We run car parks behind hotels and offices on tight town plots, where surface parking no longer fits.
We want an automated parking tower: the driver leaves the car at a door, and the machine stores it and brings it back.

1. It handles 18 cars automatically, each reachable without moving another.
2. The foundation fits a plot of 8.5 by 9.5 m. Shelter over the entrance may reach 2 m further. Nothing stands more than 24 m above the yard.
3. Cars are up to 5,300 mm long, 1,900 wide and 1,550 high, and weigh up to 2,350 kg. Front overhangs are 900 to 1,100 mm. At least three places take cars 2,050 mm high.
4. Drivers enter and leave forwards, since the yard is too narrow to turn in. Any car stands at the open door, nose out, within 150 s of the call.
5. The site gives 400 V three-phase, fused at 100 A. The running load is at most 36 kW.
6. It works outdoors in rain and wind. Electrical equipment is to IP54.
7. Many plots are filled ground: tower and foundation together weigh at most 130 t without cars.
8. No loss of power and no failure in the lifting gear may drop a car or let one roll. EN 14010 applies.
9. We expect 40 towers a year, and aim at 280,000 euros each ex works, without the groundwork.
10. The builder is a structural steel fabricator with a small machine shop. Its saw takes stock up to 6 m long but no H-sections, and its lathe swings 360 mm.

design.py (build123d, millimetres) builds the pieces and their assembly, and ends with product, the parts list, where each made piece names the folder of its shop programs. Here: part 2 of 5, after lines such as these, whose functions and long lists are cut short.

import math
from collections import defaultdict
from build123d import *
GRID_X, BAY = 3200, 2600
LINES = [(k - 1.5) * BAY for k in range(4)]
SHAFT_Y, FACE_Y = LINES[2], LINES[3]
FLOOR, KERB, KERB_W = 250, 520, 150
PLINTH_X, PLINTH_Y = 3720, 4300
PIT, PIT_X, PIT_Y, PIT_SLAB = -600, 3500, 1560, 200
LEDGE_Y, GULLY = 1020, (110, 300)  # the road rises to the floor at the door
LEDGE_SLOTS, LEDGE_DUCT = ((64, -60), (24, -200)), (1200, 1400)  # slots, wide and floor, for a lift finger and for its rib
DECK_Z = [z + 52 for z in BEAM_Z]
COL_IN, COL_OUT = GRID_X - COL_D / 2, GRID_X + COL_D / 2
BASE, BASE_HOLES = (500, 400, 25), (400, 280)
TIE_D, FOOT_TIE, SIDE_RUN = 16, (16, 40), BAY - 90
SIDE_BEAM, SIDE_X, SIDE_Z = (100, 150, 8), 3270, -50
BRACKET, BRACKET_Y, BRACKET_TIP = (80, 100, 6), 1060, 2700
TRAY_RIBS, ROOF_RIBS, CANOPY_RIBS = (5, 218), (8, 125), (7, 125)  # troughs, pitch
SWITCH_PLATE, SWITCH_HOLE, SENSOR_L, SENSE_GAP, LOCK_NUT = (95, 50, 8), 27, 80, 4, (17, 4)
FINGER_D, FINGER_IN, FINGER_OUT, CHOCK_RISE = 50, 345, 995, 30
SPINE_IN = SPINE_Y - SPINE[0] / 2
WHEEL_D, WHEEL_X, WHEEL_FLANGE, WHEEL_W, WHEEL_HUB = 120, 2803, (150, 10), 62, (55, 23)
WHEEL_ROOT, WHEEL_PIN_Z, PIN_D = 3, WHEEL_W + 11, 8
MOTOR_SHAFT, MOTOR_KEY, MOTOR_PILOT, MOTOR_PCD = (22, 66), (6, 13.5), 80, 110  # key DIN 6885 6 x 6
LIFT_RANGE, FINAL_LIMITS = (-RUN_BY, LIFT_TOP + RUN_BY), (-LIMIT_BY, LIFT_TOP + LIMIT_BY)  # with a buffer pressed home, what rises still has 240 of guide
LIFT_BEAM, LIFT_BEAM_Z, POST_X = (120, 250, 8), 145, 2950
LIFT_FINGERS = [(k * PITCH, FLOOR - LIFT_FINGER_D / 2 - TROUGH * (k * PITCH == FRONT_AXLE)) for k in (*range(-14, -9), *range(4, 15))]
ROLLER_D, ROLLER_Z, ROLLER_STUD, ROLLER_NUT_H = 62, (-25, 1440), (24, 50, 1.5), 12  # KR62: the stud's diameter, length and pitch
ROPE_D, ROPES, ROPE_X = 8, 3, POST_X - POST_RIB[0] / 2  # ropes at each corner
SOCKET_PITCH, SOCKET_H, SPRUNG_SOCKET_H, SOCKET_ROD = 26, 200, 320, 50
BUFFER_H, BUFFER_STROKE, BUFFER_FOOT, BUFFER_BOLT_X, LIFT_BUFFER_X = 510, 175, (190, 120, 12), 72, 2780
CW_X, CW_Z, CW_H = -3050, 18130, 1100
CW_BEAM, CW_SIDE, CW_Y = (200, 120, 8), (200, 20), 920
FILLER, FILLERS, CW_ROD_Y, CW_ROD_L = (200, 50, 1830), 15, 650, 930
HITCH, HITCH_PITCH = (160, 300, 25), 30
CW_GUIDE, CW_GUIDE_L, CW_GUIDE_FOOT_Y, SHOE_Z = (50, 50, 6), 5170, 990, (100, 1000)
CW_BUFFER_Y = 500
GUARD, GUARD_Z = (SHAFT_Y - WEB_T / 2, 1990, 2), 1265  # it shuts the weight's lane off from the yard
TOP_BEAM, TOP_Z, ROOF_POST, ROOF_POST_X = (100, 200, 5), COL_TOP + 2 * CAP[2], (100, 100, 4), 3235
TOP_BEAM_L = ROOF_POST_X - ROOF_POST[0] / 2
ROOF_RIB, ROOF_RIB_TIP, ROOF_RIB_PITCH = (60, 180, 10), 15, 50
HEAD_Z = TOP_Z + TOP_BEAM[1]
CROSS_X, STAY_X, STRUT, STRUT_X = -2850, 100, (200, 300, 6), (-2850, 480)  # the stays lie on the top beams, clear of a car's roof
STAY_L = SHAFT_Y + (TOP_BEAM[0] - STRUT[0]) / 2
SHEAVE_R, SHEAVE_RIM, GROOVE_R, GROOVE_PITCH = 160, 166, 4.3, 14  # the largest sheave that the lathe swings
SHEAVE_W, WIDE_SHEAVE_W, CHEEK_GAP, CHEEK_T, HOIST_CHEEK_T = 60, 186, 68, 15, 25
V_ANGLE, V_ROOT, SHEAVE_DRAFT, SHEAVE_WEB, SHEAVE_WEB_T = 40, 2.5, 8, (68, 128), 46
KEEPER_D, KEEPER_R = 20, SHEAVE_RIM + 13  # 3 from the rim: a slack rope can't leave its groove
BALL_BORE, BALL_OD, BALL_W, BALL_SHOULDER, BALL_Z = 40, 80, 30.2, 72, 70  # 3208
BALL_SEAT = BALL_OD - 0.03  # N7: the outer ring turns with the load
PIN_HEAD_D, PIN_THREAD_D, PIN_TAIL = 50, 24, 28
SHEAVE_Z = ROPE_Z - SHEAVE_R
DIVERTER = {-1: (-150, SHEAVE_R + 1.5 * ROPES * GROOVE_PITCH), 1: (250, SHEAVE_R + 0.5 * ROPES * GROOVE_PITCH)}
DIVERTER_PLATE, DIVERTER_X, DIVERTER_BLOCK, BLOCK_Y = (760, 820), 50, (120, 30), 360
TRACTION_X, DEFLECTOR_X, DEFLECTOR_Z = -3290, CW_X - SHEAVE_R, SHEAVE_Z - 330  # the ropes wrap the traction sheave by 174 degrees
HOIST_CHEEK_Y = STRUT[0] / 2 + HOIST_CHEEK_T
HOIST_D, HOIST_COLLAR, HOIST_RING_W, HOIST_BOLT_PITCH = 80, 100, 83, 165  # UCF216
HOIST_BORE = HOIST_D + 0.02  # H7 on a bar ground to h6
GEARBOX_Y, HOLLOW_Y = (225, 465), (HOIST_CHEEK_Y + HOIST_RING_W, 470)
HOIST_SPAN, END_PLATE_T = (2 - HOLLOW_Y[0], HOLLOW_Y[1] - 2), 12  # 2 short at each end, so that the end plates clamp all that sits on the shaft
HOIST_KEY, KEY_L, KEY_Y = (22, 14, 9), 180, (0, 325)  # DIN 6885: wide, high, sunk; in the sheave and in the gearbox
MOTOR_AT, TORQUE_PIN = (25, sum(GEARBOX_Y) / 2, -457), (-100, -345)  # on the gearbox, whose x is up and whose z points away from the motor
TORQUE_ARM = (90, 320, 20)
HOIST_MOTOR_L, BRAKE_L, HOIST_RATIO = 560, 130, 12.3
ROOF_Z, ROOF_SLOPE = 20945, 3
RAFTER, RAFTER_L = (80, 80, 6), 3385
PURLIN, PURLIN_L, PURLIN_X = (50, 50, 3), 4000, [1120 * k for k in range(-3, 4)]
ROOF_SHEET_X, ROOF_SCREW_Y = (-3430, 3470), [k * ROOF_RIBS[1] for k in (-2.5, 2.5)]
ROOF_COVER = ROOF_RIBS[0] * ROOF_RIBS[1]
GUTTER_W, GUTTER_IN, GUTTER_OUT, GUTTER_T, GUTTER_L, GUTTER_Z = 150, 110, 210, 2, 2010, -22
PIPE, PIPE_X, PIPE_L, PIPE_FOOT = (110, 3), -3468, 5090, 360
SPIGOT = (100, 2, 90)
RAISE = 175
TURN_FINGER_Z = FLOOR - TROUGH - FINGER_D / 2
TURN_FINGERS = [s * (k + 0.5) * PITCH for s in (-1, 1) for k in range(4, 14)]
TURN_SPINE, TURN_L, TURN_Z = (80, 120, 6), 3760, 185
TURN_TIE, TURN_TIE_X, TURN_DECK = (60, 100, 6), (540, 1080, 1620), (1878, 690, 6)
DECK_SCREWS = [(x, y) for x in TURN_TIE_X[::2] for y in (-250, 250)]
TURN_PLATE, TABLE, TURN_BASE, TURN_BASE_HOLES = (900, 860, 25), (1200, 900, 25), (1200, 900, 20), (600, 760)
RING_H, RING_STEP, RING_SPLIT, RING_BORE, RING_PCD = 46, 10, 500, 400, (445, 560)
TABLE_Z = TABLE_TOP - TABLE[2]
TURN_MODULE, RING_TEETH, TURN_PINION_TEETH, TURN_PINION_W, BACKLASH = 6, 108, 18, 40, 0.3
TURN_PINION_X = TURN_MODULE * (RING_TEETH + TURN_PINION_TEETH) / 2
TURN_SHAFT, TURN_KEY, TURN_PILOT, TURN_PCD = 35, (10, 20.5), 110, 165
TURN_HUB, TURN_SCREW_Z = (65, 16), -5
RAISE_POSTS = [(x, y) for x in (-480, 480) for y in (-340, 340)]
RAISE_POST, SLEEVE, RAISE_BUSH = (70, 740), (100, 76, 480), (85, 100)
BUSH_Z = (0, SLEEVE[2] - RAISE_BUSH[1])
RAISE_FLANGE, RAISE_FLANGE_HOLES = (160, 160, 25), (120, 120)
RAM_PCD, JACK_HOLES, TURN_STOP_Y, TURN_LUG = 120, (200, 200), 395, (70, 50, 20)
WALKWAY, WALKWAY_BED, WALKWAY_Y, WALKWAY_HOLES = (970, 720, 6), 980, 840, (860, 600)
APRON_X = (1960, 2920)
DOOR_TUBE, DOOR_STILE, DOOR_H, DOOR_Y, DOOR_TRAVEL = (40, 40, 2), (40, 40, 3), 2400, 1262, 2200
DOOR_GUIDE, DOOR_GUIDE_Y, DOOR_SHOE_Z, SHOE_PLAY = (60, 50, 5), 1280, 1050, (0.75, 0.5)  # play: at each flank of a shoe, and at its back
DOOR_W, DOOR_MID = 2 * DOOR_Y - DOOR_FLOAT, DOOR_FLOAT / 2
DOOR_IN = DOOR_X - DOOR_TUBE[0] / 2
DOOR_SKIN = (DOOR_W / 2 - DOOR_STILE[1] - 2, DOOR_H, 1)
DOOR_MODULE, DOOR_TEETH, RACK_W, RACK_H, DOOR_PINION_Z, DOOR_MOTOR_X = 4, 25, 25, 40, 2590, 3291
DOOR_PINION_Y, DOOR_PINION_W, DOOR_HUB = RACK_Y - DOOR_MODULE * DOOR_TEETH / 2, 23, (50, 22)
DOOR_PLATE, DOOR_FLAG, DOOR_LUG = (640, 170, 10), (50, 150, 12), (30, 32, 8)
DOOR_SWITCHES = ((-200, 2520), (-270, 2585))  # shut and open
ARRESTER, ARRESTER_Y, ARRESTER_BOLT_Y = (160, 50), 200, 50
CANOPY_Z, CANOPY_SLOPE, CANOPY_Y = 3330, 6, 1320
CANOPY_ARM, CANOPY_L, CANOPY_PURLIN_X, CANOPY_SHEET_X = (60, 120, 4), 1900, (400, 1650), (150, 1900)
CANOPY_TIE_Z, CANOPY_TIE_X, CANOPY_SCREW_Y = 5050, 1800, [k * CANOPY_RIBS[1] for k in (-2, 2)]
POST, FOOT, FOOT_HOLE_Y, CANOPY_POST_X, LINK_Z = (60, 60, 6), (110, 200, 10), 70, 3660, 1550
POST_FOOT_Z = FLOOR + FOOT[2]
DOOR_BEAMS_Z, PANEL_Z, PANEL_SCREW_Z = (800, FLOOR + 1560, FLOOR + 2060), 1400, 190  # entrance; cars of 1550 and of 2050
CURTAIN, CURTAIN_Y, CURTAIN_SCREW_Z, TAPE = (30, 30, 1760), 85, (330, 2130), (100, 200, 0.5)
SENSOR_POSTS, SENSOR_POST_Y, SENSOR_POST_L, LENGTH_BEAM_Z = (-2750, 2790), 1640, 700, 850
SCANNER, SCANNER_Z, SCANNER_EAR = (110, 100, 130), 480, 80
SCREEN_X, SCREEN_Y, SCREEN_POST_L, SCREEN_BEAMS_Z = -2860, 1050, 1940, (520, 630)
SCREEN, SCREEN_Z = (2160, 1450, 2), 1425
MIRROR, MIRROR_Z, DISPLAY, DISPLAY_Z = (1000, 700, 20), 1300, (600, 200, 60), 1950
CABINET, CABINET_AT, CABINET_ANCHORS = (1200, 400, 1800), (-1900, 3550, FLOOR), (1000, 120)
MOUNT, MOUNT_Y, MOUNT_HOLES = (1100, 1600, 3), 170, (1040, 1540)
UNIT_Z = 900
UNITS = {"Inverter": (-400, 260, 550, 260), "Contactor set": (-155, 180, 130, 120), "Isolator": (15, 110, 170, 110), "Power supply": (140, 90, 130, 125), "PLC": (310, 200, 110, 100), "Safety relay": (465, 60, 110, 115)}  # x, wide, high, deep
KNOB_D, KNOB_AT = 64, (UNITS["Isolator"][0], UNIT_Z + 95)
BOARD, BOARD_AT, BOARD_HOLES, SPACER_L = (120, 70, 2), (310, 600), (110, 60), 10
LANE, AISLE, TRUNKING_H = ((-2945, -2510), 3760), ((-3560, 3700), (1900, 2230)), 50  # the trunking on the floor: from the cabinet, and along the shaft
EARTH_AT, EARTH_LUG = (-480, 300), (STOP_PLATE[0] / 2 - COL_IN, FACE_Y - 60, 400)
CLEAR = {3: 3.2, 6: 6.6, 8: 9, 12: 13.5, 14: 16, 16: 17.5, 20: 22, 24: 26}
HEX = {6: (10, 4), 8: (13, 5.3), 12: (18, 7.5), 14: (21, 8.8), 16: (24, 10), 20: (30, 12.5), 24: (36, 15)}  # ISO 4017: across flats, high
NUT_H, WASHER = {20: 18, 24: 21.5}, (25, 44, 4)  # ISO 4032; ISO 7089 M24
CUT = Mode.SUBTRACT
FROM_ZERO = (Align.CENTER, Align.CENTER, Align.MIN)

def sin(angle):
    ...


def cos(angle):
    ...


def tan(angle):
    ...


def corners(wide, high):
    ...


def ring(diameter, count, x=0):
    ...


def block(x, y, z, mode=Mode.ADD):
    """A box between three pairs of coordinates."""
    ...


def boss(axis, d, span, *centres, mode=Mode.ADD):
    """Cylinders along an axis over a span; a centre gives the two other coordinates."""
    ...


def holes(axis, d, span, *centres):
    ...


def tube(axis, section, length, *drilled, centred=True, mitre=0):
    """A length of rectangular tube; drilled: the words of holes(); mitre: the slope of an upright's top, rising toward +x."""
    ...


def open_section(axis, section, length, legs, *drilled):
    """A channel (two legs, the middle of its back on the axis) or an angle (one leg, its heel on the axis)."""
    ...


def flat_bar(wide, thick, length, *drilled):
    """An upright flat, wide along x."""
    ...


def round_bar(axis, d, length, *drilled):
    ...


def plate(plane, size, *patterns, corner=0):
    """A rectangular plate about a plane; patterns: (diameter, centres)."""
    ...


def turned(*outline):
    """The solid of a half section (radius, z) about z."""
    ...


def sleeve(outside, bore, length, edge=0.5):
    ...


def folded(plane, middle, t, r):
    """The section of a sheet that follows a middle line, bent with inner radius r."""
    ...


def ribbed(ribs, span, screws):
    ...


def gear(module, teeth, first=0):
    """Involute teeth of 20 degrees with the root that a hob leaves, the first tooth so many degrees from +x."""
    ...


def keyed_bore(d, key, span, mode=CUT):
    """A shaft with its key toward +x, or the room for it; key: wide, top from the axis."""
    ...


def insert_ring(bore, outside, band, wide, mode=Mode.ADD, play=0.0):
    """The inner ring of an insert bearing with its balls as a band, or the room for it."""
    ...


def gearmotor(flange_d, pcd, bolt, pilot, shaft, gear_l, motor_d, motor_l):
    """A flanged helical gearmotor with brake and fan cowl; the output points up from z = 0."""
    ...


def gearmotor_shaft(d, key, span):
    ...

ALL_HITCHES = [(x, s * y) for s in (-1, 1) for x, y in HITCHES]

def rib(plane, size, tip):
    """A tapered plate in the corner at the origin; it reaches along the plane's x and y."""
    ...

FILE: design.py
def rope_socket(high, *barrel):
    """Its rod is run in or out to level the comb, and its nut locks it."""
    with BuildPart() as p:
        turned((0, -SOCKET_ROD), (6, -SOCKET_ROD), (6, 0), (10, 0), (10, 12), (6, 12), *barrel, (6, high - 110), (12, high - 100), (12, high - 50), (7, high), (0, high))
    return p.part


def make_rope_socket(): return rope_socket(SOCKET_H)
def make_sprung_socket(): return rope_socket(SPRUNG_SOCKET_H, (6, 60), (14, 60), (14, 190), (6, 190))


def make_weight_foot(): return tube("Y", CW_BEAM, 2 * CW_Y, ("Z", CLEAR[20], (-CW_BEAM[1], CW_BEAM[1]), (0, -CW_ROD_Y), (0, CW_ROD_Y)))
def make_weight_head(): return tube("Y", CW_BEAM, 2 * CW_Y, ("Z", 16, (0, CW_BEAM[1]), *ALL_HITCHES))
def make_weight_side(): return flat_bar(*CW_SIDE, CW_H, ("Y", 12, (-CW_SIDE[1], CW_SIDE[1]), *[(x, z) for x in (-40, 40) for z in SHOE_Z]))
def make_hitch_plate(): return plate(Plane.XY, HITCH, (12, ALL_HITCHES), corner=10)
def make_weight_guide(): return open_section("Z", CW_GUIDE, CW_GUIDE_L, 1)
def make_weight_guard(): return plate(Plane.YZ, GUARD)
def make_filler(): return flat_bar(*FILLER, ("Y", CLEAR[20], (-FILLER[1], FILLER[1]), *[(0, FILLER[2] / 2 + s * CW_ROD_Y) for s in (-1, 1)]))
def make_tie_rod(): return stud(20, CW_ROD_L)


def make_guide_shoe():
    reach = BRACKET_Y - BRACKET[0] / 2 - CW_GUIDE[1] - CW_Y - CW_SIDE[1]
    with BuildPart() as p:
        block((-55, 55), (0, 10), (-50, 50))
        block((-20, 20), (0, reach + 30), (-50, 50))
        block((-CW_GUIDE[2] / 2 - 0.5, CW_GUIDE[2] / 2 + 0.5), (reach - 1, reach + 30), (-50, 50), CUT)
        holes("Y", CLEAR[12], (0, 10), (-40, 0), (40, 0))
    return p.part


# ======== Trusses, sheaves and hoist
def roof_post_length(x, foot):
    return round(ROOF_Z + x * tan(ROOF_SLOPE) - RAFTER[1] / 2 / cos(ROOF_SLOPE) - foot, 2)


def make_top_beam(): return tube("X", TOP_BEAM, TOP_BEAM_L, ("Z", 60, (-TOP_BEAM[1], TOP_BEAM[1]), (ROPE_X, 0)), centred=False)
def make_low_roof_post(): return tube("Z", ROOF_POST, roof_post_length(-ROOF_POST_X, TOP_Z), centred=False, mitre=ROOF_SLOPE)
def make_high_roof_post(): return tube("Z", ROOF_POST, roof_post_length(ROOF_POST_X, TOP_Z), centred=False, mitre=ROOF_SLOPE)
def make_middle_roof_post(): return tube("Z", POST, roof_post_length(0, HEAD_Z), centred=False, mitre=ROOF_SLOPE)
def make_roof_post_rib(): return rib(Plane.YZ, ROOF_RIB, ROOF_RIB_TIP)
def make_rafter(): return tube("X", RAFTER, RAFTER_L, centred=False)
def make_cross_beam(): return tube("Y", TOP_BEAM, BAY - TOP_BEAM[0])
def make_strut(): return tube("X", STRUT, STRUT_X[1] - STRUT_X[0], centred=False)
def make_diverter_block(): return flat_bar(*DIVERTER_BLOCK, CHEEK_GAP)
def make_stay(): return tube("Y", TOP_BEAM, STAY_L)
def make_rope_keeper(): return round_bar("Z", KEEPER_D, CHEEK_GAP)
def make_long_rope_keeper(): return round_bar("Z", KEEPER_D, STRUT[0])


TORQUE_ARM_AT = (CROSS_X - (TOP_BEAM[0] + TORQUE_ARM[0]) / 2, TOP_Z + 20 + TORQUE_ARM[1] / 2)


def make_torque_arm(): return plate(Plane.XZ, TORQUE_ARM, (CLEAR[24], [(TRACTION_X - TORQUE_PIN[1] - TORQUE_ARM_AT[0], SHEAVE_Z + TORQUE_PIN[0] - TORQUE_ARM_AT[1])]))


def diverter_plate(d):
    return plate(Plane.XY, (*DIVERTER_PLATE, CHEEK_T), (d, [(x - DIVERTER_X, s * y) for x, y in DIVERTER.values() for s in (-1, 1)]), corner=60)


def make_diverter_floor(): return diverter_plate(PIN_THREAD_D + 0.5)
def make_diverter_lid(): return diverter_plate(PIN_HEAD_D + 0.5)


def sheave_cheek(d):
    foot = HEAD_Z - SHEAVE_Z
    with BuildPart() as p:
        with BuildSketch() as outline:
            Polygon((-330, foot), (130, foot), (130, 130), (-330, 130), align=None)
            fillet(outline.vertices().group_by(Axis.Y)[-1], 40)
            Circle(d / 2, mode=CUT)
        extrude(amount=CHEEK_T / 2, both=True)
    return p.part


def make_nut_cheek(): return sheave_cheek(PIN_THREAD_D + 0.5)
def make_head_cheek(): return sheave_cheek(PIN_HEAD_D + 0.5)


def hoist_cheek(d):
    """The origin is on the traction shaft; the cheek lies on the strut's side and stands on the cross beam."""
    step, seat, top, foot = CROSS_X - TOP_BEAM[0] / 2 - TRACTION_X, HEAD_Z - SHEAVE_Z, HEAD_Z + STRUT[1] - SHEAVE_Z, DEFLECTOR_Z - SHEAVE_Z - 70
    with BuildPart() as p:
        with BuildSketch(Plane.XZ) as outline:
            Polygon((-200, -120), (0, foot), (step - 120, foot), (step, foot + 120), (step, seat), (step + 350, seat), (step + 350, top), (-200, top), align=None)
            fillet(outline.vertices().group_by(Axis.X)[0], 20)
            Circle(HOIST_COLLAR / 2 + 5, mode=CUT)
            with Locations(*corners(HOIST_BOLT_PITCH, HOIST_BOLT_PITCH)):
                Circle(10, mode=CUT)
            with Locations((DEFLECTOR_X - TRACTION_X, DEFLECTOR_Z - SHEAVE_Z)):
                Circle(d / 2, mode=CUT)
        extrude(amount=HOIST_CHEEK_T / 2, both=True)
    return p.part


def make_front_hoist_cheek(): return hoist_cheek(PIN_THREAD_D + 0.5)
def make_rear_hoist_cheek(): return hoist_cheek(PIN_HEAD_D + 0.5)


KEY_TOP = HOIST_D / 2 + HOIST_KEY[1] - HOIST_KEY[2]


def grooves(count):
    return [(k - (count - 1) / 2) * GROOVE_PITCH for k in range(count)]


def groove_shape(vee):
    """Radius of the root's centre, root radius and half angle of a groove whose rope lies on the pitch circle."""
    if vee:
        return SHEAVE_R - (ROPE_D / 2 - V_ROOT) / sin(V_ANGLE / 2), V_ROOT, V_ANGLE / 2
    return SHEAVE_R - ROPE_D / 2 + GROOVE_R, GROOVE_R, 15


def sheave_blank(wide, stock=0):
    """The casting: hub, web and rim, with stock on the faces that are turned."""
    half, hollow, rim = wide / 2 + stock, min(wide / 4, SHEAVE_WEB_T / 2), SHEAVE_RIM + stock
    lean, draft = (half - hollow) * tan(SHEAVE_DRAFT), half * tan(2) * bool(stock)
    face = [(BALL_SHOULDER / 2 - 4, half), (SHEAVE_WEB[0] - lean, half), (SHEAVE_WEB[0], hollow), (SHEAVE_WEB[1], hollow), (SHEAVE_WEB[1] + lean, half), (rim, half)]
    with BuildPart() as p:
        with BuildSketch(Plane.XZ) as section:
            Polygon(*[(r, -z) for r, z in face], *[(rim + draft, 0)] * bool(stock), *face[::-1], *[(face[0][0] - draft, 0)] * bool(stock), align=None)
            fillet([v for v in section.vertices() if abs(abs(v.Y) - hollow) < 0.01], 6)
        revolve(axis=Axis.Z)
    return p.part


def sheave(wide, count, bore, vee=False):
    centre, root, half = groove_shape(vee)
    flank = (centre - root * sin(half), root * cos(half))
    mouth = (SHEAVE_RIM + 1, flank[1] + (SHEAVE_RIM + 1 - flank[0]) * tan(half))
    with BuildPart() as p:
        if vee:  # the driving sheave is solid steel, so that its grooves can be hardened
            Cylinder(SHEAVE_RIM, wide)
        else:
            add(sheave_blank(wide))
        with BuildSketch(Plane.XZ):
            for z in grooves(count):
                with BuildLine():
                    Polyline(*[(r, z + s * w) for (r, w), s in ((flank, -1), (mouth, -1), (mouth, 1), (flank, 1))])
                    ThreePointArc((flank[0], z + flank[1]), (centre - root, z), (flank[0], z - flank[1]))
                make_face()
        revolve(axis=Axis.Z, mode=CUT)
        with BuildSketch(Plane.XZ):
            Polygon((0, -wide / 2), *bore, (0, wide / 2), align=None)
        revolve(axis=Axis.Z, mode=CUT)
        if vee:
            block((0, KEY_TOP + 0.4), (-HOIST_KEY[0] / 2, HOIST_KEY[0] / 2), (-wide, wide), CUT)
    return p.part


def seat(wide, floor):
    """A bearing seat from its floor to the upper face, with a lead-in."""
    return [(BALL_SHOULDER / 2, floor), (BALL_SEAT / 2, floor), (BALL_SEAT / 2, wide / 2 - 1), (BALL_SEAT / 2 + 1, wide / 2)]


def make_rope_sheave():
    return sheave(SHEAVE_W, ROPES, [(BALL_SHOULDER / 2, -SHEAVE_W / 2), *seat(SHEAVE_W, -BALL_W / 2)])


def make_deflector_sheave():
    upper = seat(WIDE_SHEAVE_W, BALL_Z - BALL_W / 2)
    return sheave(WIDE_SHEAVE_W, 4 * ROPES, [(r, -z) for r, z in upper[::-1]] + upper)


def make_traction_sheave():
    r, half = HOIST_BORE / 2, WIDE_SHEAVE_W / 2
    return sheave(WIDE_SHEAVE_W, 4 * ROPES, [(r + 1, -half), (r, 1 - half), (r, half - 1), (r + 1, half)], vee=True)


def pin_outline(gap, cheek, shoulder):
    """From the threaded tip to the head, which lies in the far cheek and bears on the inner ring."""
    tip, neck, end = -gap / 2 - cheek - PIN_TAIL, 1 - gap / 2, gap / 2 + cheek
    a, b, c = PIN_THREAD_D / 2, BALL_BORE / 2 - 0.01, PIN_HEAD_D / 2  # g6 under a ring that stands still
    return [(a - 2, tip), (a, tip + 2), (a, neck), (b - 1, neck), (b, neck + 1), (b, shoulder), (c - 0.5, shoulder), (c, shoulder + 0.5), (c, end - 1), (c - 1, end)]


SHEAVE_PIN = pin_outline(CHEEK_GAP, CHEEK_T, BALL_W / 2)
DEFLECTOR_PIN = pin_outline(STRUT[0], HOIST_CHEEK_T, BALL_Z + BALL_W / 2)


def pin(outline):
    with BuildPart() as p:
        turned((0, outline[0][1]), *outline, (0, outline[-1][1]))
    return p.part


def make_sheave_pin(): return pin(SHEAVE_PIN)
def make_deflector_pin(): return pin(DEFLECTOR_PIN)
def make_sheave_spacer(): return sleeve(PIN_HEAD_D, BALL_BORE + 0.3, (CHEEK_GAP - BALL_W) / 2)
def make_deflector_spacer(): return sleeve(PIN_HEAD_D, BALL_BORE + 0.3, (STRUT[0] - BALL_W) / 2 - BALL_Z)
def make_bearing_spacer(): return sleeve(PIN_HEAD_D, BALL_BORE + 0.3, 2 * BALL_Z - BALL_W)
def make_hoist_sleeve(): return sleeve(HOIST_COLLAR, HOIST_D + 0.3, HOIST_CHEEK_Y - WIDE_SHEAVE_W / 2)


def make_sheave_bearing_ring():
    with BuildPart() as p:
        boss("Z", 54, (-BALL_W / 2, BALL_W / 2))
        boss("Z", 66, (-11, 11))  # the two rows of balls
        holes("Z", BALL_BORE, (-BALL_W, BALL_W))
    return p.part


def make_sheave_bearing():
    with BuildPart() as p:
        boss("Z", BALL_OD, (-BALL_W / 2, BALL_W / 2))
        holes("Z", 54.1, (-BALL_W, BALL_W))
        holes("Z", 66.04, (-11.02, 11.02))
    return p.part


def key_body(z, mode=Mode.ADD):
    wide, high, sunk = HOIST_KEY
    with BuildSketch(Plane.YZ.offset(HOIST_D / 2 - sunk)) as slot:
        with Locations((0, z)):
            SlotOverall(KEY_L, wide, rotation=90)
    extrude(slot.sketch, high, dir=(1, 0, 0), mode=mode)


def make_hoist_shaft():
    """Ground bar, h6, right through the gearbox, and tapped at both ends. It is too long for the lathe, so sleeves stand for its collars"""
    with BuildPart() as p:
        boss("Z", HOIST_D, HOIST_SPAN)
        for z, way in zip(HOIST_SPAN, (1, -1)):
            holes("Z", 20, (z, z + 45 * way))
        for z in KEY_Y:
            key_body(z, CUT)
    return p.part


def make_hoist_key():
    with BuildPart() as p:
        key_body(0)
    return p.part


def make_end_plate():
    with BuildPart() as p:
        boss("Z", HOIST_COLLAR, (0, END_PLATE_T))
        holes("Z", CLEAR[20], (0, END_PLATE_T))
    return p.part


HOIST_RING = (HOIST_D, HOIST_COLLAR, 124, HOIST_RING_W)


def make_hoist_bearing():
    """UCF216."""
    with BuildPart() as p:
        with BuildSketch():
            RectangleRounded(208, 208, 20)
            with Locations(*corners(HOIST_BOLT_PITCH, HOIST_BOLT_PITCH)):
                Circle(11.5, mode=CUT)
        extrude(amount=22)
        boss("Z", 175, (0, 58))
        insert_ring(*HOIST_RING, CUT, 0.06)
        holes("Z", HOIST_COLLAR + 12, (0, 6))
    return p.part


def make_hoist_bearing_ring():
    with BuildPart() as p:
        insert_ring(*HOIST_RING)
    return p.part


MOTOR_BOLTS = [(MOTOR_AT[0] + x, MOTOR_AT[1] + y) for x, y in ring(350, 4)]


def make_hoist_gearbox():
    """Bevel-helical, shaft-mounted; the origin is on the traction shaft's axis."""
    (near, far), (x, y, face) = GEARBOX_Y, MOTOR_AT
    with BuildPart() as p:
        with BuildSketch(Plane.XZ.offset(-near)):
            with Locations((0, -140)):
                RectangleRounded(300, 560, 40)
        extrude(amount=near - far)
        boss("Z", 220, (-400, face), (x, y))
        boss("Z", 400, (face + 25, face), (x, y))  # IEC 200 B5
        holes("Y", 110.1, GEARBOX_Y)
        holes("Y", 150.1, (y - 40.1, y + 40.1))
        holes("Z", 80.1, (0, face), (x, y))
        holes("Z", 110.1, (-200.1, -159.9), (x, y))
        holes("Z", 16, (face + 25, face), *MOTOR_BOLTS)
        holes("Y", 24, (near, near + 45), TORQUE_PIN)
    return p.part


def make_hoist_gearbox_output():
    with BuildPart() as p:
        boss("Z", 110, HOLLOW_Y)
        boss("Z", 150, (MOTOR_AT[1] - 40, MOTOR_AT[1] + 40))  # the gear train
        keyed_bore(HOIST_BORE, (HOIST_KEY[0], KEY_TOP), HOLLOW_Y)
    return p.part


def make_hoist_gearbox_input():
    """Measured from the motor's flange."""
    reach = -MOTOR_AT[2]
    with BuildPart() as p:
        boss("Z", 80, (5, reach - 75.2))
        boss("Z", 110, (reach - 200, reach - 160))
        keyed_bore(55, (16, 31.5), (0, 112))
    return p.part


def make_hoist_motor():
    """Frame, stator and end shields of a 200L motor; its flange is at z = 0."""
    with BuildPart() as p:
        boss("Z", 400, (-20, 0))
        boss("Z", 250, (-90, 0))
        boss("Z", 340, (-HOIST_MOTOR_L, -90))
        with Locations((0, 0, -300)), PolarLocations(180, 24):
            Box(36, 6, 400)  # cooling fins
        block((-90, 90), (160, 290), (-390, -210))  # terminal box
        holes("Z", 211, (-HOIST_MOTOR_L + 60, -130))
        holes("Z", 60.1, (-HOIST_MOTOR_L, 0))
        holes("Z", 100.1, (-70.1, -39.9))
        holes("Z", CLEAR[16], (-20, 0), *ring(350, 4))
        holes("Z", 12, (-HOIST_MOTOR_L, 30 - HOIST_MOTOR_L), *ring(270, 4))
    return p.part


def make_hoist_rotor():
    with BuildPart() as p:
        keyed_bore(55, (16, 31.5), (5, 110), Mode.ADD)
        boss("Z", 60, (-HOIST_MOTOR_L, 5))
        boss("Z", 100, (-70, -40))
        boss("Z", 210, (-HOIST_MOTOR_L + 90, -160))
        boss("Z", 45, (-HOIST_MOTOR_L - BRAKE_L + 10, -HOIST_MOTOR_L))
        boss("Z", 12, (-HOIST_MOTOR_L - BRAKE_L - 35, -HOIST_MOTOR_L))
    return p.part


def make_hoist_brake():
    with BuildPart() as p:
        boss("Z", 300, (-10, 0))
        boss("Z", 235, (-BRAKE_L, 0))
        block((-12, 12), (-190, -100), (-80, -56))  # hand release
        holes("Z", 45.1, (-BRAKE_L, 0))
        holes("Z", CLEAR[12], (-10, 0), *ring(270, 4))
        holes("Z", 6, (-BRAKE_L, 15 - BRAKE_L), (-42, 0), (42, 0))
    return p.part


def make_hoist_encoder():
    with BuildPart() as p:
        boss("Z", 58, (-55, 0))
        block((-52, 52), (-10, 10), (-3, 0))
        holes("Z", 12.05, (-40, 0))
        holes("Z", CLEAR[6], (-3, 0), (-42, 0), (42, 0))
    return p.part


# ======== Roof and drain
def make_purlin(): return tube("Y", PURLIN, PURLIN_L, ("Z", 6, (0, PURLIN[1]), *[(0, (k + 0.5) * ROOF_COVER + y) for k in range(4) for y in ROOF_SCREW_Y]), centred=False)
def make_roof_sheet(): return ribbed(ROOF_RIBS, ROOF_SHEET_X, [(x, y) for x in PURLIN_X for y in ROOF_SCREW_Y])
def make_gutter_end(): return plate(Plane.XZ, (GUTTER_W, GUTTER_OUT, GUTTER_T), corner=4)


GUTTER_LINE = [(GUTTER_T / 2 - GUTTER_W / 2, GUTTER_OUT), (GUTTER_T / 2 - GUTTER_W / 2, GUTTER_T / 2), (GUTTER_W / 2 - GUTTER_T / 2, GUTTER_T / 2), (GUTTER_W / 2 - GUTTER_T / 2, GUTTER_IN)]
OUTLET = (92, FACE_Y - 1.5 * GUTTER_L)  # diameter, from the middle of the first length


def gutter(outlet):
    with BuildPart() as p:
        extrude(folded(Plane.YZ, GUTTER_LINE, GUTTER_T, GUTTER_T), GUTTER_L / 2, both=True)
        if outlet:
            holes("Z", OUTLET[0], (0, GUTTER_T), (OUTLET[1], 0))
    return p.part


def make_gutter(): return gutter(False)
def make_outlet_gutter(): return gutter(True)


def make_downpipe():
    with BuildPart() as p:
        with BuildSketch():
            Circle(PIPE[0] / 2)
            Circle(PIPE[0] / 2 - PIPE[1], mode=CUT)
        extrude(amount=PIPE_L)
    return p.part


def make_spigot():
    """The gutter's outlet; it hangs plumb from the sloping floor."""
    d, wall, length = SPIGOT
    with BuildPart() as p:
        boss("Z", d, (-length, d))
        holes("Z", d - 2 * wall, (-length, d))
        split(bisect_by=Plane((0, 0, 0), z_dir=(-sin(ROOF_SLOPE), 0, cos(ROOF_SLOPE))), keep=Keep.BOTTOM)
    return p.part


def make_pipe_socket():
    with BuildPart() as p:
        boss("Z", PIPE[0] + 8, (-55, 55))
        holes("Z", PIPE[0] + 0.1, (-55, 55))
    return p.part


def make_pipe_clip():
    with BuildPart() as p:
        boss("Z", PIPE[0] + 6, (-15, 15))
        block((0, -PIPE_X - COL_OUT), (-10, 10), (-6, 6))
        block((-PIPE[0] / 2 - 18, 0), (-5, 5), (-15, 15))
        holes("Z", PIPE[0], (-15, 15))
        block((-PIPE[0], 0), (-1, 1), (-15, 15), CUT)
    return p.part


# ======== Turntable
def make_turntable_base(): return plate(Plane.XY, TURN_BASE, (CLEAR[24], corners(*TURN_BASE_HOLES)), (16, corners(*JACK_HOLES)), (RAISE_BUSH[0] + 3, RAISE_POSTS), corner=30)
def make_turn_plate(): return plate(Plane.XY, TURN_PLATE, (CLEAR[16], ring(RING_PCD[1], 8)), (300, [(0, 0)]), corner=10)
def make_turn_spine(): return tube("X", TURN_SPINE, TURN_L, ("Y", FINGER_D, (-TURN_SPINE[0], TURN_SPINE[0]), *[(x, TURN_FINGER_Z - TURN_Z) for x in TURN_FINGERS]))
def make_turn_tie(): return tube("Y", TURN_TIE, 2 * SPINE_IN, ("Z", 6, (0, TURN_TIE[1]), *[(0, y) for _, y in DECK_SCREWS[:2]]))
def make_turn_deck(): return plate(Plane.XY, TURN_DECK, (CLEAR[6], [(x - TURN_L / 4, y) for x, y in DECK_SCREWS]), corner=10)
def make_walkway(): return plate(Plane.XY, WALKWAY, (CLEAR[12], corners(*WALKWAY_HOLES)), corner=10)
def make_raise_post(): return round_bar("Z", *RAISE_POST)
def make_raise_flange(): return plate(Plane.XY, RAISE_FLANGE, (RAISE_POST[0], [(0, 0)]), (16, corners(*RAISE_FLANGE_HOLES)), corner=15)
def make_raise_bush(): return sleeve(RAISE_BUSH[0] + 0.09, RAISE_POST[0] + 0.3, RAISE_BUSH[1], 1)


RAISE_BOLTS = [(x + u, y + v) for x, y in RAISE_POSTS for u, v in corners(*RAISE_FLANGE_HOLES)]


def make_raise_table():
    return plate(Plane.XY, TABLE, (CLEAR[16], ring(RING_PCD[0], 8) + RAISE_BOLTS), (CLEAR[12], ring(RAM_PCD, 4) + ring(TURN_PCD, 4, TURN_PINION_X)),
                 (TURN_PILOT + 0.5, [(TURN_PINION_X, 0)]), (12, [(0, -TURN_STOP_Y), (0, TURN_STOP_Y)]), corner=30)


def make_turn_lug(): return plate(Plane.YZ, TURN_LUG)


def sleeve_seat():
    """The upper bush's seat, from the mouth to its shoulder."""
    _, bore, length = SLEEVE
    r = RAISE_BUSH[0] / 2
    return [(r + 1, length), (r, length - 1), (r, BUSH_Z[1]), (bore / 2, BUSH_Z[1])]


def make_raise_sleeve():
    outside, _, length = SLEEVE
    with BuildPart() as p:
        turned((outside / 2, 0), (outside / 2, length), *sleeve_seat(), *[(r, length - z) for r, z in sleeve_seat()[::-1]])
    return p.part


JACK_H = TABLE_Z - PIT - TURN_BASE[2]


def make_jack():
    """Worm screw jack with its brake motor; the nut travels between two stops in the tube, and works a limit switch before each."""
    with BuildPart() as p:
        block((-125, 125), (-125, 125), (0, 20))
        block((-75, 75), (-75, 75), (0, 190))
        boss("Z", 120, (0, JACK_H - 60))
        boss("X", 110, (-150, 0), (0, 110))
        boss("X", 175, (-520, -150), (0, 110))
        block((-30, 30), (50, 100), (200, 240 + RAISE))  # limit switches
        holes("Z", 90.1, (200, 240 + RAISE))
        holes("Z", 60.1, (200, JACK_H))
        holes("Z", CLEAR[16], (0, 20), *corners(*JACK_HOLES))
    return p.part


def make_jack_ram():
    with BuildPart() as p:
        boss("Z", 90, (200, 240))
        boss("Z", 60, (200, JACK_H))
        boss("Z", 150, (JACK_H - 25, JACK_H))
        holes("Z", 12, (JACK_H - 25, JACK_H), *ring(RAM_PCD, 4))
    return p.part


def make_slewing_ring():
    with BuildPart() as p:
        boss("Z", RING_SPLIT - 2, (0, RING_H))
        boss("Z", RING_SPLIT + 16, (18, 38))  # the balls
        holes("Z", RING_BORE, (0, RING_H))
        holes("Z", 16, (0, 32), *ring(RING_PCD[0], 8))
    return p.part


def make_slewing_gear():
    top = RING_STEP + RING_H
    with BuildPart() as p:
        extrude(Pos(0, 0, RING_STEP) * gear(TURN_MODULE, RING_TEETH), RING_H, dir=(0, 0, 1))
        holes("Z", RING_SPLIT, (0, top))
        holes("Z", RING_SPLIT + 16.1, (17.97, 38.03))
        holes("Z", 16, (top - 32, top), *ring(RING_PCD[1], 8))
    return p.part


TURN_PINION_Z = TABLE[2] + RING_STEP  # from the gearmotor's face


def make_turn_gearmotor(): return gearmotor(200, TURN_PCD, 12, TURN_PILOT, TURN_SHAFT + 5, 190, 175, 320)


def make_turn_gearmotor_shaft():
    with BuildPart() as p:
        add(gearmotor_shaft(TURN_SHAFT, TURN_KEY, (TURN_PINION_Z - TURN_HUB[1], TURN_PINION_Z + TURN_PINION_W)))
        boss("Z", TURN_SHAFT + 5, (-69, TURN_PINION_Z - TURN_HUB[1]))
        boss("Z", TURN_SHAFT + 35, (-50, -20))
    return p.part


def make_turn_pinion():
    with BuildPart() as p:
        extrude(gear(TURN_MODULE, TURN_PINION_TEETH, 180 / TURN_PINION_TEETH), TURN_PINION_W, dir=(0, 0, 1))
        boss("Z", TURN_HUB[0], (-TURN_HUB[1], 0))
        keyed_bore(TURN_SHAFT, TURN_KEY, (-TURN_HUB[1], TURN_PINION_W))
        holes("X", 6, (0, TURN_HUB[0]), (0, TURN_SCREW_Z))
    return p.part


# ======== Door, canopy and entry
DOOR_PINION_FROM = DOOR_IN - RACK_W + 0.5 - DOOR_MOTOR_X  # from the gearmotor's face to the teeth


def make_door_guide():
    """A key reaches the shoes' screws through its back while the door is shut."""
    return open_section("Z", DOOR_GUIDE, DOOR_H + DOOR_TRAVEL, 2, ("Y", 14, (0, DOOR_GUIDE[2]), *[(0, e * DOOR_SHOE_Z - DOOR_TRAVEL / 2) for e in (-1, 1)]))


def make_door_stop(): return plate(Plane.XY, (*DOOR_GUIDE[:2], 8))
def make_door_stile(): return tube("Z", DOOR_STILE, DOOR_H, ("Y", 6, (0, DOOR_STILE[1]), (0, -DOOR_SHOE_Z), (0, DOOR_SHOE_Z)))
def make_door_rail(): return tube("Y", DOOR_TUBE, DOOR_W - 2 * DOOR_STILE[1])
def make_door_mullion(): return tube("Z", DOOR_TUBE, (DOOR_H - 3 * DOOR_TUBE[1]) / 2)
def make_door_skin(): return plate(Plane.YZ, DOOR_SKIN)
def make_door_flag(): return plate(Plane.YZ, DOOR_FLAG)
def make_door_lug(): return plate(Plane.XZ, DOOR_LUG, (10, [(0, 0)]))

def make_door_shoe():
    """It straddles the stile's outer face, which is at y = 0."""
    half, back = DOOR_GUIDE[0] / 2 - DOOR_GUIDE[2] - SHOE_PLAY[0], DOOR_GUIDE_Y - DOOR_GUIDE[2] - DOOR_Y - SHOE_PLAY[1]
    with BuildPart() as p:
        block((-half, half), (-20, back), (-40, 40))
        chamfer(p.edges().filter_by(Axis.Z).group_by(Axis.Y)[-1], 3)
        block((-DOOR_STILE[0] / 2, DOOR_STILE[0] / 2), (-20, 0), (-40, 40), CUT)
        holes("Y", CLEAR[6], (0, back))
        holes("Y", 11, (6, back))
    return p.part


def make_fall_arrester():
    """A spring drum keeps its wire taut, and pawls lock it when the wire runs out too fast."""
    with BuildPart() as p:
        boss("X", ARRESTER[0], (0, ARRESTER[1]))
        holes("X", 8, (0, 16), (-ARRESTER_BOLT_Y, 0), (ARRESTER_BOLT_Y, 0))
    return p.part


DOOR_PLATE_Z = DECK_Z[0] + SIDE_Z + SIDE_BEAM[1] / 2 + DOOR_PLATE[1] / 2


def make_door_motor_plate():
    up = DOOR_PINION_Z - DOOR_PLATE_Z
    bolt_holes = ring(MOTOR_PCD, 4, DOOR_PINION_Y) + [(ARRESTER_Y + s * ARRESTER_BOLT_Y, 0) for s in (-1, 1)]
    return plate(Plane.YZ, DOOR_PLATE, (MOTOR_PILOT + 0.4, [(DOOR_PINION_Y, up)]), (CLEAR[8], [(y, up + z) for y, z in bolt_holes]), (12, [(y, z - DOOR_PLATE_Z) for y, z in DOOR_SWITCHES]))


def make_door_pinion():
    hub_d, hub_l = DOOR_HUB
    with BuildPart() as p:
        extrude(gear(DOOR_MODULE, DOOR_TEETH), DOOR_PINION_W, dir=(0, 0, 1))
        boss("Z", hub_d, (-hub_l, 0))
        keyed_bore(MOTOR_SHAFT[0], MOTOR_KEY, (-hub_l, DOOR_PINION_W))
        holes("X", 6, (0, hub_d), (0, -hub_l / 2))
    return p.part


def make_door_rack():
    """A gap lies at the origin, on the pitch line; the teeth point to -y."""
    m, step = DOOR_MODULE, math.pi * DOOR_MODULE
    half = lambda y: step / 4 + y * tan(20)
    teeth = [(y, (k + 0.5) * step + s * half(y)) for k in range(-185, 4) for y, s in ((1.25 * m, -1), (-m, -1), (-m, 1), (1.25 * m, 1))]
    with BuildPart() as p:
        with BuildSketch(Plane.YZ):
            Polygon((RACK_H - m, teeth[0][1]), (RACK_H - m, teeth[-1][1]), *teeth[::-1], align=None)
        extrude(amount=RACK_W / 2, both=True)
    return p.part


def make_canopy_arm():
    """It stands upright here, with its mitred root on top."""
    return tube("Z", (CANOPY_ARM[1], CANOPY_ARM[0], CANOPY_ARM[2]), CANOPY_L, centred=False, mitre=-CANOPY_SLOPE)


def make_canopy_post():
    length = round(CANOPY_Z - (CANOPY_POST_X - COL_OUT) * tan(CANOPY_SLOPE) - CANOPY_ARM[1] / 2 / cos(CANOPY_SLOPE) - POST_FOOT_Z, 2)
    return tube("Z", POST, length, ("Y", 12, (-POST[0], POST[0]), *[(0, z - POST_FOOT_Z) for z in DOOR_BEAMS_Z]),
                ("Y", 6, (-POST[0], 0), *[(0, PANEL_Z + s * PANEL_SCREW_Z - POST_FOOT_Z) for s in (-1, 1)]), centred=False, mitre=-CANOPY_SLOPE)


CANOPY_COVER = CANOPY_RIBS[0] * CANOPY_RIBS[1]
CANOPY_TIE = ((COL_OUT + 30, CANOPY_TIE_Z), (COL_OUT + CANOPY_TIE_X * cos(CANOPY_SLOPE), CANOPY_Z - CANOPY_TIE_X * sin(CANOPY_SLOPE) - 20))


def make_canopy_link(): return tube("X", POST, CANOPY_POST_X - POST[0] / 2 - COL_OUT, centred=False)
def make_canopy_purlin(): return tube("Y", PURLIN, 2 * CANOPY_Y + CANOPY_ARM[0], ("Z", 6, (0, PURLIN[1]), *[(0, k * CANOPY_COVER + y) for k in (-1, 0, 1) for y in CANOPY_SCREW_Y]))
def make_canopy_sheet(): return ribbed(CANOPY_RIBS, CANOPY_SHEET_X, [(x, y) for x in CANOPY_PURLIN_X for y in CANOPY_SCREW_Y])
def make_canopy_tie(): return round_bar("X", TIE_D, round(math.dist(*CANOPY_TIE)))
def make_post_foot(): return plate(Plane.XY, FOOT, (CLEAR[12], [(0, -FOOT_HOLE_Y), (0, FOOT_HOLE_Y)]), corner=10)
def make_screen_post(): return tube("Z", POST, SCREEN_POST_L, ("X", 12, (-POST[0], POST[0]), *[(0, z - POST_FOOT_Z) for z in SCREEN_BEAMS_Z]), centred=False)


def make_sensor_post():
    return tube("Z", POST, SENSOR_POST_L, ("Y", 12, (-POST[0], POST[0]), (0, LENGTH_BEAM_Z - POST_FOOT_Z)),
                ("X", 6, (0, POST[0]), *[(0, SCANNER_Z + s * SCANNER_EAR - POST_FOOT_Z) for s in (-1, 1)]), centred=False)


def make_scanner():
    """Its back is at x = 0; the conical window on top sweeps a ground bay."""
    deep, wide, high = SCANNER
    with BuildPart() as p:
        block((0, 4), (-15, 15), (-SCANNER_EAR - 12, SCANNER_EAR + 12))
        block((0, deep), (-wide / 2, wide / 2), (-high / 2, 10))
        with Locations((deep / 2 + 5, 0, 10)):
            Cone(35, 45, high / 2 - 10, align=FROM_ZERO)
        holes("X", CLEAR[6], (0, 4), (0, -SCANNER_EAR), (0, SCANNER_EAR))
    return p.part


def make_post_cap():
    wide, _, wall = POST
    with BuildPart() as p:
        for side, radius, amount in ((wide, 2 * wall, 5), (wide - 2 * wall, wall, -14)):
            with BuildSketch():
                RectangleRounded(side, side, radius)
            extrude(amount=amount)
    return p.part


def hanger_holes(size):
    return [(s * (size[0] / 2 - 50), 0) for s in (-1, 1)]


def make_screen():
    return plate(Plane.YZ, SCREEN, (CLEAR[6] + 1, [(y, z - SCREEN_Z) for size, z in ((MIRROR, MIRROR_Z), (DISPLAY, DISPLAY_Z)) for y, _ in hanger_holes(size)]), corner=10)


def wall_unit(size):
    wide, high, deep = size
    with BuildPart() as p:
        block((0, deep), (-wide / 2, wide / 2), (-high / 2, high / 2))
        block((deep - 3, deep), (15 - wide / 2, wide / 2 - 15), (15 - high / 2, high / 2 - 15), CUT)
        holes("X", 6, (0, 14), *hanger_holes(size))
    return p.part


def make_mirror(): return wall_unit(MIRROR)
def make_display(): return wall_unit(DISPLAY)


def make_light_curtain():
    """The active bar and its mirror bar look alike; the back is at x = 0."""
    deep, wide, high = CURTAIN
    middle = sum(CURTAIN_SCREW_Z) / 2
    with BuildPart() as p:
        block((-deep, 0), (-wide / 2, wide / 2), (middle - high / 2, middle + high / 2))
        block((-3, 0), (-wide / 2, wide / 2), (CURTAIN_SCREW_Z[0] - 12, CURTAIN_SCREW_Z[1] + 12))
        holes("X", CLEAR[6] + 1.4, (-3, 0), *[(0, z) for z in CURTAIN_SCREW_Z])
    return p.part


def make_reflective_tape(): return plate(Plane.YZ, TAPE)


def make_operator_panel():
    with BuildPart() as p:
        block((-70, 70), (-90, 0), (-165, 165))
        block((-20, 20), (-4, 0), (-PANEL_SCREW_Z - 15, PANEL_SCREW_Z + 15))
        block((67, 70), (-80, -10), (0, 140), CUT)  # card reader and screen
        boss("X", 22, (70, 90), (-45, -90))
        boss("X", 40, (85, 100), (-45, -90))  # stop button
        holes("Y", CLEAR[6], (-4, 0), (0, -PANEL_SCREW_Z), (0, PANEL_SCREW_Z))
    return p.part


# ======== Control cabinet
MOUNT_Z = CABINET[2] / 2
MOUNT_BOSSES = [(x, MOUNT_Z + z) for x, z in corners(*MOUNT_HOLES)]
BOARD_POSTS = [(BOARD_AT[0] + x, BOARD_AT[1] + z) for x, z in corners(*BOARD_HOLES)]
RESISTOR_SCREWS = [(-270, 0), (270, 0)]


def unit_screws(name):
    x, _, high, _ = UNITS[name]
    return [(x, UNIT_Z - 12), (x, UNIT_Z + high + 12)]


def make_cabinet():
    w, d, h = CABINET[0] / 2, CABINET[1] / 2, CABINET[2]
    with BuildPart() as p:
        block((-w, w), (-d, d), (0, h))
        block((2 - w, w - 2), (-d, d - 2), (5, h - 5), CUT)
        block((-w, 2 - w), (-150, 150), (5, 270), CUT)  # cable entry; its sealing and clamping inserts are left out
        boss("Y", 20, (MOUNT_Y + MOUNT[2], d - 1), *MOUNT_BOSSES)
        holes("Y", 8, (MOUNT_Y, d - 4), *MOUNT_BOSSES)
        holes("Z", CLEAR[12], (0, 5), *corners(*CABINET_ANCHORS))
        holes("Z", 6, (h - 5, h), *RESISTOR_SCREWS)
        holes("Z", 20, (h - 5, h), (UNITS["Inverter"][0], 0))
    return p.part


def make_cabinet_door():
    w, d, h = CABINET[0] / 2, CABINET[1] / 2, CABINET[2]
    with BuildPart() as p:
        block((-w, w), (-d - 20, -d), (0, h))
        block((2 - w, w - 2), (-d - 18, -d), (5, h - 5), CUT)
        block((w - 90, w - 60), (-d - 45, -d - 19), (820, 980))  # handle
        holes("Y", KNOB_D + 2, (-d - 20, -d), KNOB_AT)
        for z in (200, 1400):
            for k in range(5):
                block((-450, -200), (-d - 20, -d), (z + 30 * k, z + 30 * k + 10), CUT)  # air in below, out above
    return p.part


def make_mounting_plate():
    down = lambda spots: [(x, z - MOUNT_Z) for x, z in spots]
    return plate(Plane.XZ, MOUNT, (CLEAR[8] + 1.5, down(MOUNT_BOSSES)), (6, down([EARTH_AT] + [s for name in UNITS for s in unit_screws(name)])), (3, down(BOARD_POSTS)), corner=10)


def control_unit(name):
    x, wide, high, deep = UNITS[name]
    with BuildPart() as p:
        block((x - wide / 2, x + wide / 2), (-deep, 0), (UNIT_Z, UNIT_Z + high))
        block((x - wide / 2, x + wide / 2), (-deep, 20 - deep), (UNIT_Z, UNIT_Z + 25), CUT)  # terminals
        block((x - 15, x + 15), (-3, 0), (UNIT_Z - 24, UNIT_Z + high + 24))
        holes("Y", CLEAR[6], (-3, 0), *unit_screws(name))
        if name == "Isolator":  # its knob reaches through the door
            door = -MOUNT_Y - CABINET[1] / 2
            boss("Y", 12, (door, -deep), KNOB_AT)
            boss("Y", KNOB_D, (door - 30, door), KNOB_AT)
            block((x - 8, x + 8), (door - 55, door - 30), (KNOB_AT[1] - 28, KNOB_AT[1] + 28))
    return p.part


def make_braking_resistor():
    with BuildPart() as p:
        block((-250, 250), (-140, 140), (0, 220))
        block((-290, 290), (-20, 20), (0, 3))
        holes("Z", CLEAR[6], (0, 3), *RESISTOR_SCREWS)
    return p.part


def make_trunking():
    """A lid on a skirt, which is notched for the branch; toward the shaft it stands on feet, and the cables leave between them."""
    run, (near, far) = AISLE
    with BuildPart() as p:
        block(run, (near, far), (0, TRUNKING_H))
        block((run[0] + 3, run[1] - 3), (near, far - 3), (0, TRUNKING_H - 3), CUT)
        block((LANE[0][0] + 3, LANE[0][1] - 3), (near, far), (0, TRUNKING_H - 3), CUT)
        for k in range(-3, 4):
            block((1050 * k, 1050 * k + 100), (near, near + 3), (0, TRUNKING_H))
    return p.part


def make_branch_trunking():
    """A lid on two skirts, notched at the cabinet."""
    ((left, right), end), start = LANE, AISLE[1][1] + 2
    with BuildPart() as p:
        block((left, right), (start, end), (0, TRUNKING_H))
        block((left + 3, right - 3), (start, end - 3), (0, TRUNKING_H - 3), CUT)
        block((right - 3, right), (end - 160, end - 30), (0, TRUNKING_H - 3), CUT)
    return p.part


def make_sensor_board():
    with BuildPart() as p:
        with BuildSketch():
            RectangleRounded(*BOARD[:2], 2)
            with GridLocations(*BOARD_HOLES, 2, 2):
                Circle(CLEAR[3] / 2, mode=CUT)
        extrude(amount=BOARD[2])
    return p.part


def make_board_spacer():
    with BuildPart() as p:
        with BuildSketch():
            RegularPolygon(2.75, 6, major_radius=False)
        extrude(amount=SPACER_L)
        boss("Z", 3, (-6, 0))
        holes("Z", 3, (SPACER_L - 7, SPACER_L))
    return p.part


# ======== Foundation: builder's work, cast on site with its sockets
POST_FEET = [(x, s * y) for x, y in ((CANOPY_POST_X, CANOPY_Y), (SCREEN_X, SCREEN_Y), *[(x, SENSOR_POST_Y) for x in SENSOR_POSTS]) for s in (-1, 1)]
LIFT_BUFFERS = [(x, y, LIFT_BEAM_Z - LIFT_BEAM[1] / 2 + LIFT_RANGE[0] - BUFFER_H) for x, y in corners(2 * LIFT_BUFFER_X, BAY)]
CW_BUFFERS = [(CW_X, s * CW_BUFFER_Y, CW_Z - LIFT_RANGE[1] - BUFFER_H) for s in (-1, 1)]
GUIDE_FEET = {s: (CW_X - s * (CW_GUIDE[0] / 2 - CW_GUIDE[2] / 2), s * CW_GUIDE_FOOT_Y) for s in (-1, 1)}
SOCKETS = {  # thread, depth: mouths
    (24, 150): [(s * GRID_X + x, line + y, PIT if abs(line) < BAY else FLOOR) for s in (-1, 1) for line in LINES for x, y in corners(*BASE_HOLES)] + [(x, y, PIT) for x, y in corners(*TURN_BASE_HOLES)],
    (16, 50): [(x + s * BUFFER_BOLT_X, y, z) for x, y, z in LIFT_BUFFERS + CW_BUFFERS for s in (-1, 1)],
    (12, 50): [(x, y + s * FOOT_HOLE_Y, FLOOR) for x, y in POST_FEET for s in (-1, 1)] + [(x, s * WALKWAY_Y + y, FLOOR - WALKWAY[2]) for s in (-1, 1) for x, y in corners(*WALKWAY_HOLES)]
              + [(CABINET_AT[0] + x, CABINET_AT[1] + y, FLOOR) for x, y in corners(*CABINET_ANCHORS)] + [(x, y + s * FOOT_HOLE_Y, PIT) for x, y in GUIDE_FEET.values() for s in (-1, 1)]}


def make_plinth():
    both = lambda v: (-v, v)
    with BuildPart() as p:
        block(both(PLINTH_X), both(PLINTH_Y), (0, FLOOR))
        block(both(PLINTH_X), both(PIT_Y + PIT_SLAB), (PIT - PIT_SLAB, 0))
        block((-PLINTH_X, KERB_W - PLINTH_X), both(PLINTH_Y), (0, KERB))
        block(both(PIT_X), both(SHAFT_Y + 100), (PIT, FLOOR), CUT)
        block((APRON_X[1], PIT_X), both(1060), (PIT, FLOOR))
        for s in (-1, 1):
            block(both(PLINTH_X), (s * PLINTH_Y, s * (PLINTH_Y - KERB_W)), (0, KERB))
            block((s * APRON_X[1], s * PIT_X), (SHAFT_Y, PIT_Y), (PIT, FLOOR), CUT)
            block((s * APRON_X[1], s * PIT_X), (-SHAFT_Y, -PIT_Y), (PIT, FLOOR), CUT)
            block([s * x for x in APRON_X], both(SHAFT_Y - 100), (PIT, FLOOR))
            for e in (-1, 1):  # a ledge to walk on, with steel-clad teeth between the lift's fingers
                block((e * WALKWAY_BED / 2, e * APRON_X[0]), (s * LEDGE_Y, s * (SHAFT_Y - 100)), (PIT, FLOOR))
                block([e * x for x in LEDGE_DUCT], (s * LEDGE_Y, s * SHAFT_Y), (PIT, PIT + 80), CUT)  # for cables and water
            block(both(WALKWAY_BED / 2), [s * WALKWAY_Y + y for y in both(WALKWAY[1] / 2)], (PIT, FLOOR - WALKWAY[2]))
        for wide, floor in LEDGE_SLOTS:
            with Locations(*[(x, 0, floor) for x, _ in LIFT_FINGERS]):
                Box(wide, BAY, FLOOR - floor, align=FROM_ZERO, mode=CUT)
        for x, y, z in LIFT_BUFFERS + CW_BUFFERS:
            block((x - 125, x + 125), (y - 100, y + 100), (PIT, z))
        holes("Z", RAISE_BUSH[0] + 5, (PIT - PIT_SLAB, PIT), *RAISE_POSTS)  # room for the posts, and the pit's drains
        block((-COL_OUT - 105 - GULLY[0], -COL_OUT - 105), [y - FACE_Y for y in both(GULLY[1] / 2)], (0, FLOOR), CUT)  # gully under the downpipe
        for (d, depth), mouths in SOCKETS.items():
            with Locations(*[(x, y, z - depth) for x, y, z in mouths]):
                Cylinder(d / 2, depth, align=FROM_ZERO, mode=CUT)
    return p.part


# ======== Fasteners
def make_bolt(d, length):
    with BuildPart() as p:
        with BuildSketch():
            RegularPolygon(HEX[d][0] / 2, 6, major_radius=False)
        extrude(amount=HEX[d][1])
        boss("Z", d, (-length, 0))
    return p.part


def make_sheet_screw():
    with BuildPart() as p:
        with Locations((0, 0, 2)):
            add(make_bolt(6, 14))
        boss("Z", 16, (0, 2))  # washer and rubber, as squeezed
    return p.part


def nut(d, flats, high):
    with BuildPart() as p:
        with BuildSketch():
            RegularPolygon(flats / 2, 6, major_radius=False)
            Circle(d / 2, mode=CUT)
        extrude(amount=high)
    return p.part


def make_nut(d): return nut(d, HEX[d][0], NUT_H[d])
def make_lock_nut(): return nut(12, *LOCK_NUT)
def make_roller_nut(): return nut(ROLLER_STUD[0], HEX[24][0], ROLLER_NUT_H)


def make_washer():
    bore, d, thick = WASHER
    with BuildPart() as p:
        boss("Z", d, (0, thick))
        holes("Z", bore, (0, thick))
    return p.part


def make_screw(d, length, head_d, head_h):
    with BuildPart() as p:
        boss("Z", head_d, (0, head_h))
        boss("Z", d, (-length, 0))
    return p.part


def stud(d, length):
    with BuildPart() as p:
        boss("Z", d, (-length, 0))
    return p.part


def make_set_screw(): return stud(6, 12)


def make_cross_pin():
    with BuildPart() as p:
        boss("Z", PIN_D, (0, WHEEL_HUB[0]))
    return p.part


# ======== Parked cars: the load
# Side outlines as shares of length and height: bonnet, roof and tail; then the side windows.
CAR_SHAPES = {
    "tall": ([(0, 0.32), (0.01, 0.48), (0.08, 0.58), (0.27, 0.67)], [(0.43, 0.94), (0.58, 1), (0.88, 0.96)], [(0.97, 0.68), (1, 0.48)],
             [[(0.32, 0.65), (0.54, 0.66), (0.56, 0.93), (0.46, 0.9)], [(0.56, 0.66), (0.78, 0.7), (0.86, 0.8), (0.78, 0.91), (0.58, 0.93)]]),
    "saloon": ([(0, 0.3), (0.01, 0.44), (0.09, 0.56), (0.25, 0.66)], [(0.42, 0.94), (0.56, 1), (0.74, 0.94)], [(0.87, 0.74), (0.98, 0.7), (1, 0.45)],
               [[(0.3, 0.64), (0.52, 0.66), (0.54, 0.93), (0.44, 0.9)], [(0.54, 0.66), (0.76, 0.69), (0.76, 0.78), (0.7, 0.9), (0.56, 0.93)]]),
    "hatch": ([(0, 0.3), (0.01, 0.45), (0.08, 0.57), (0.22, 0.66)], [(0.42, 0.94), (0.6, 1), (0.89, 0.95)], [(0.98, 0.66), (1, 0.45)],
              [[(0.28, 0.63), (0.55, 0.66), (0.57, 0.93), (0.45, 0.9)], [(0.58, 0.66), (0.78, 0.7), (0.85, 0.78), (0.8, 0.9), (0.6, 0.93)]])}
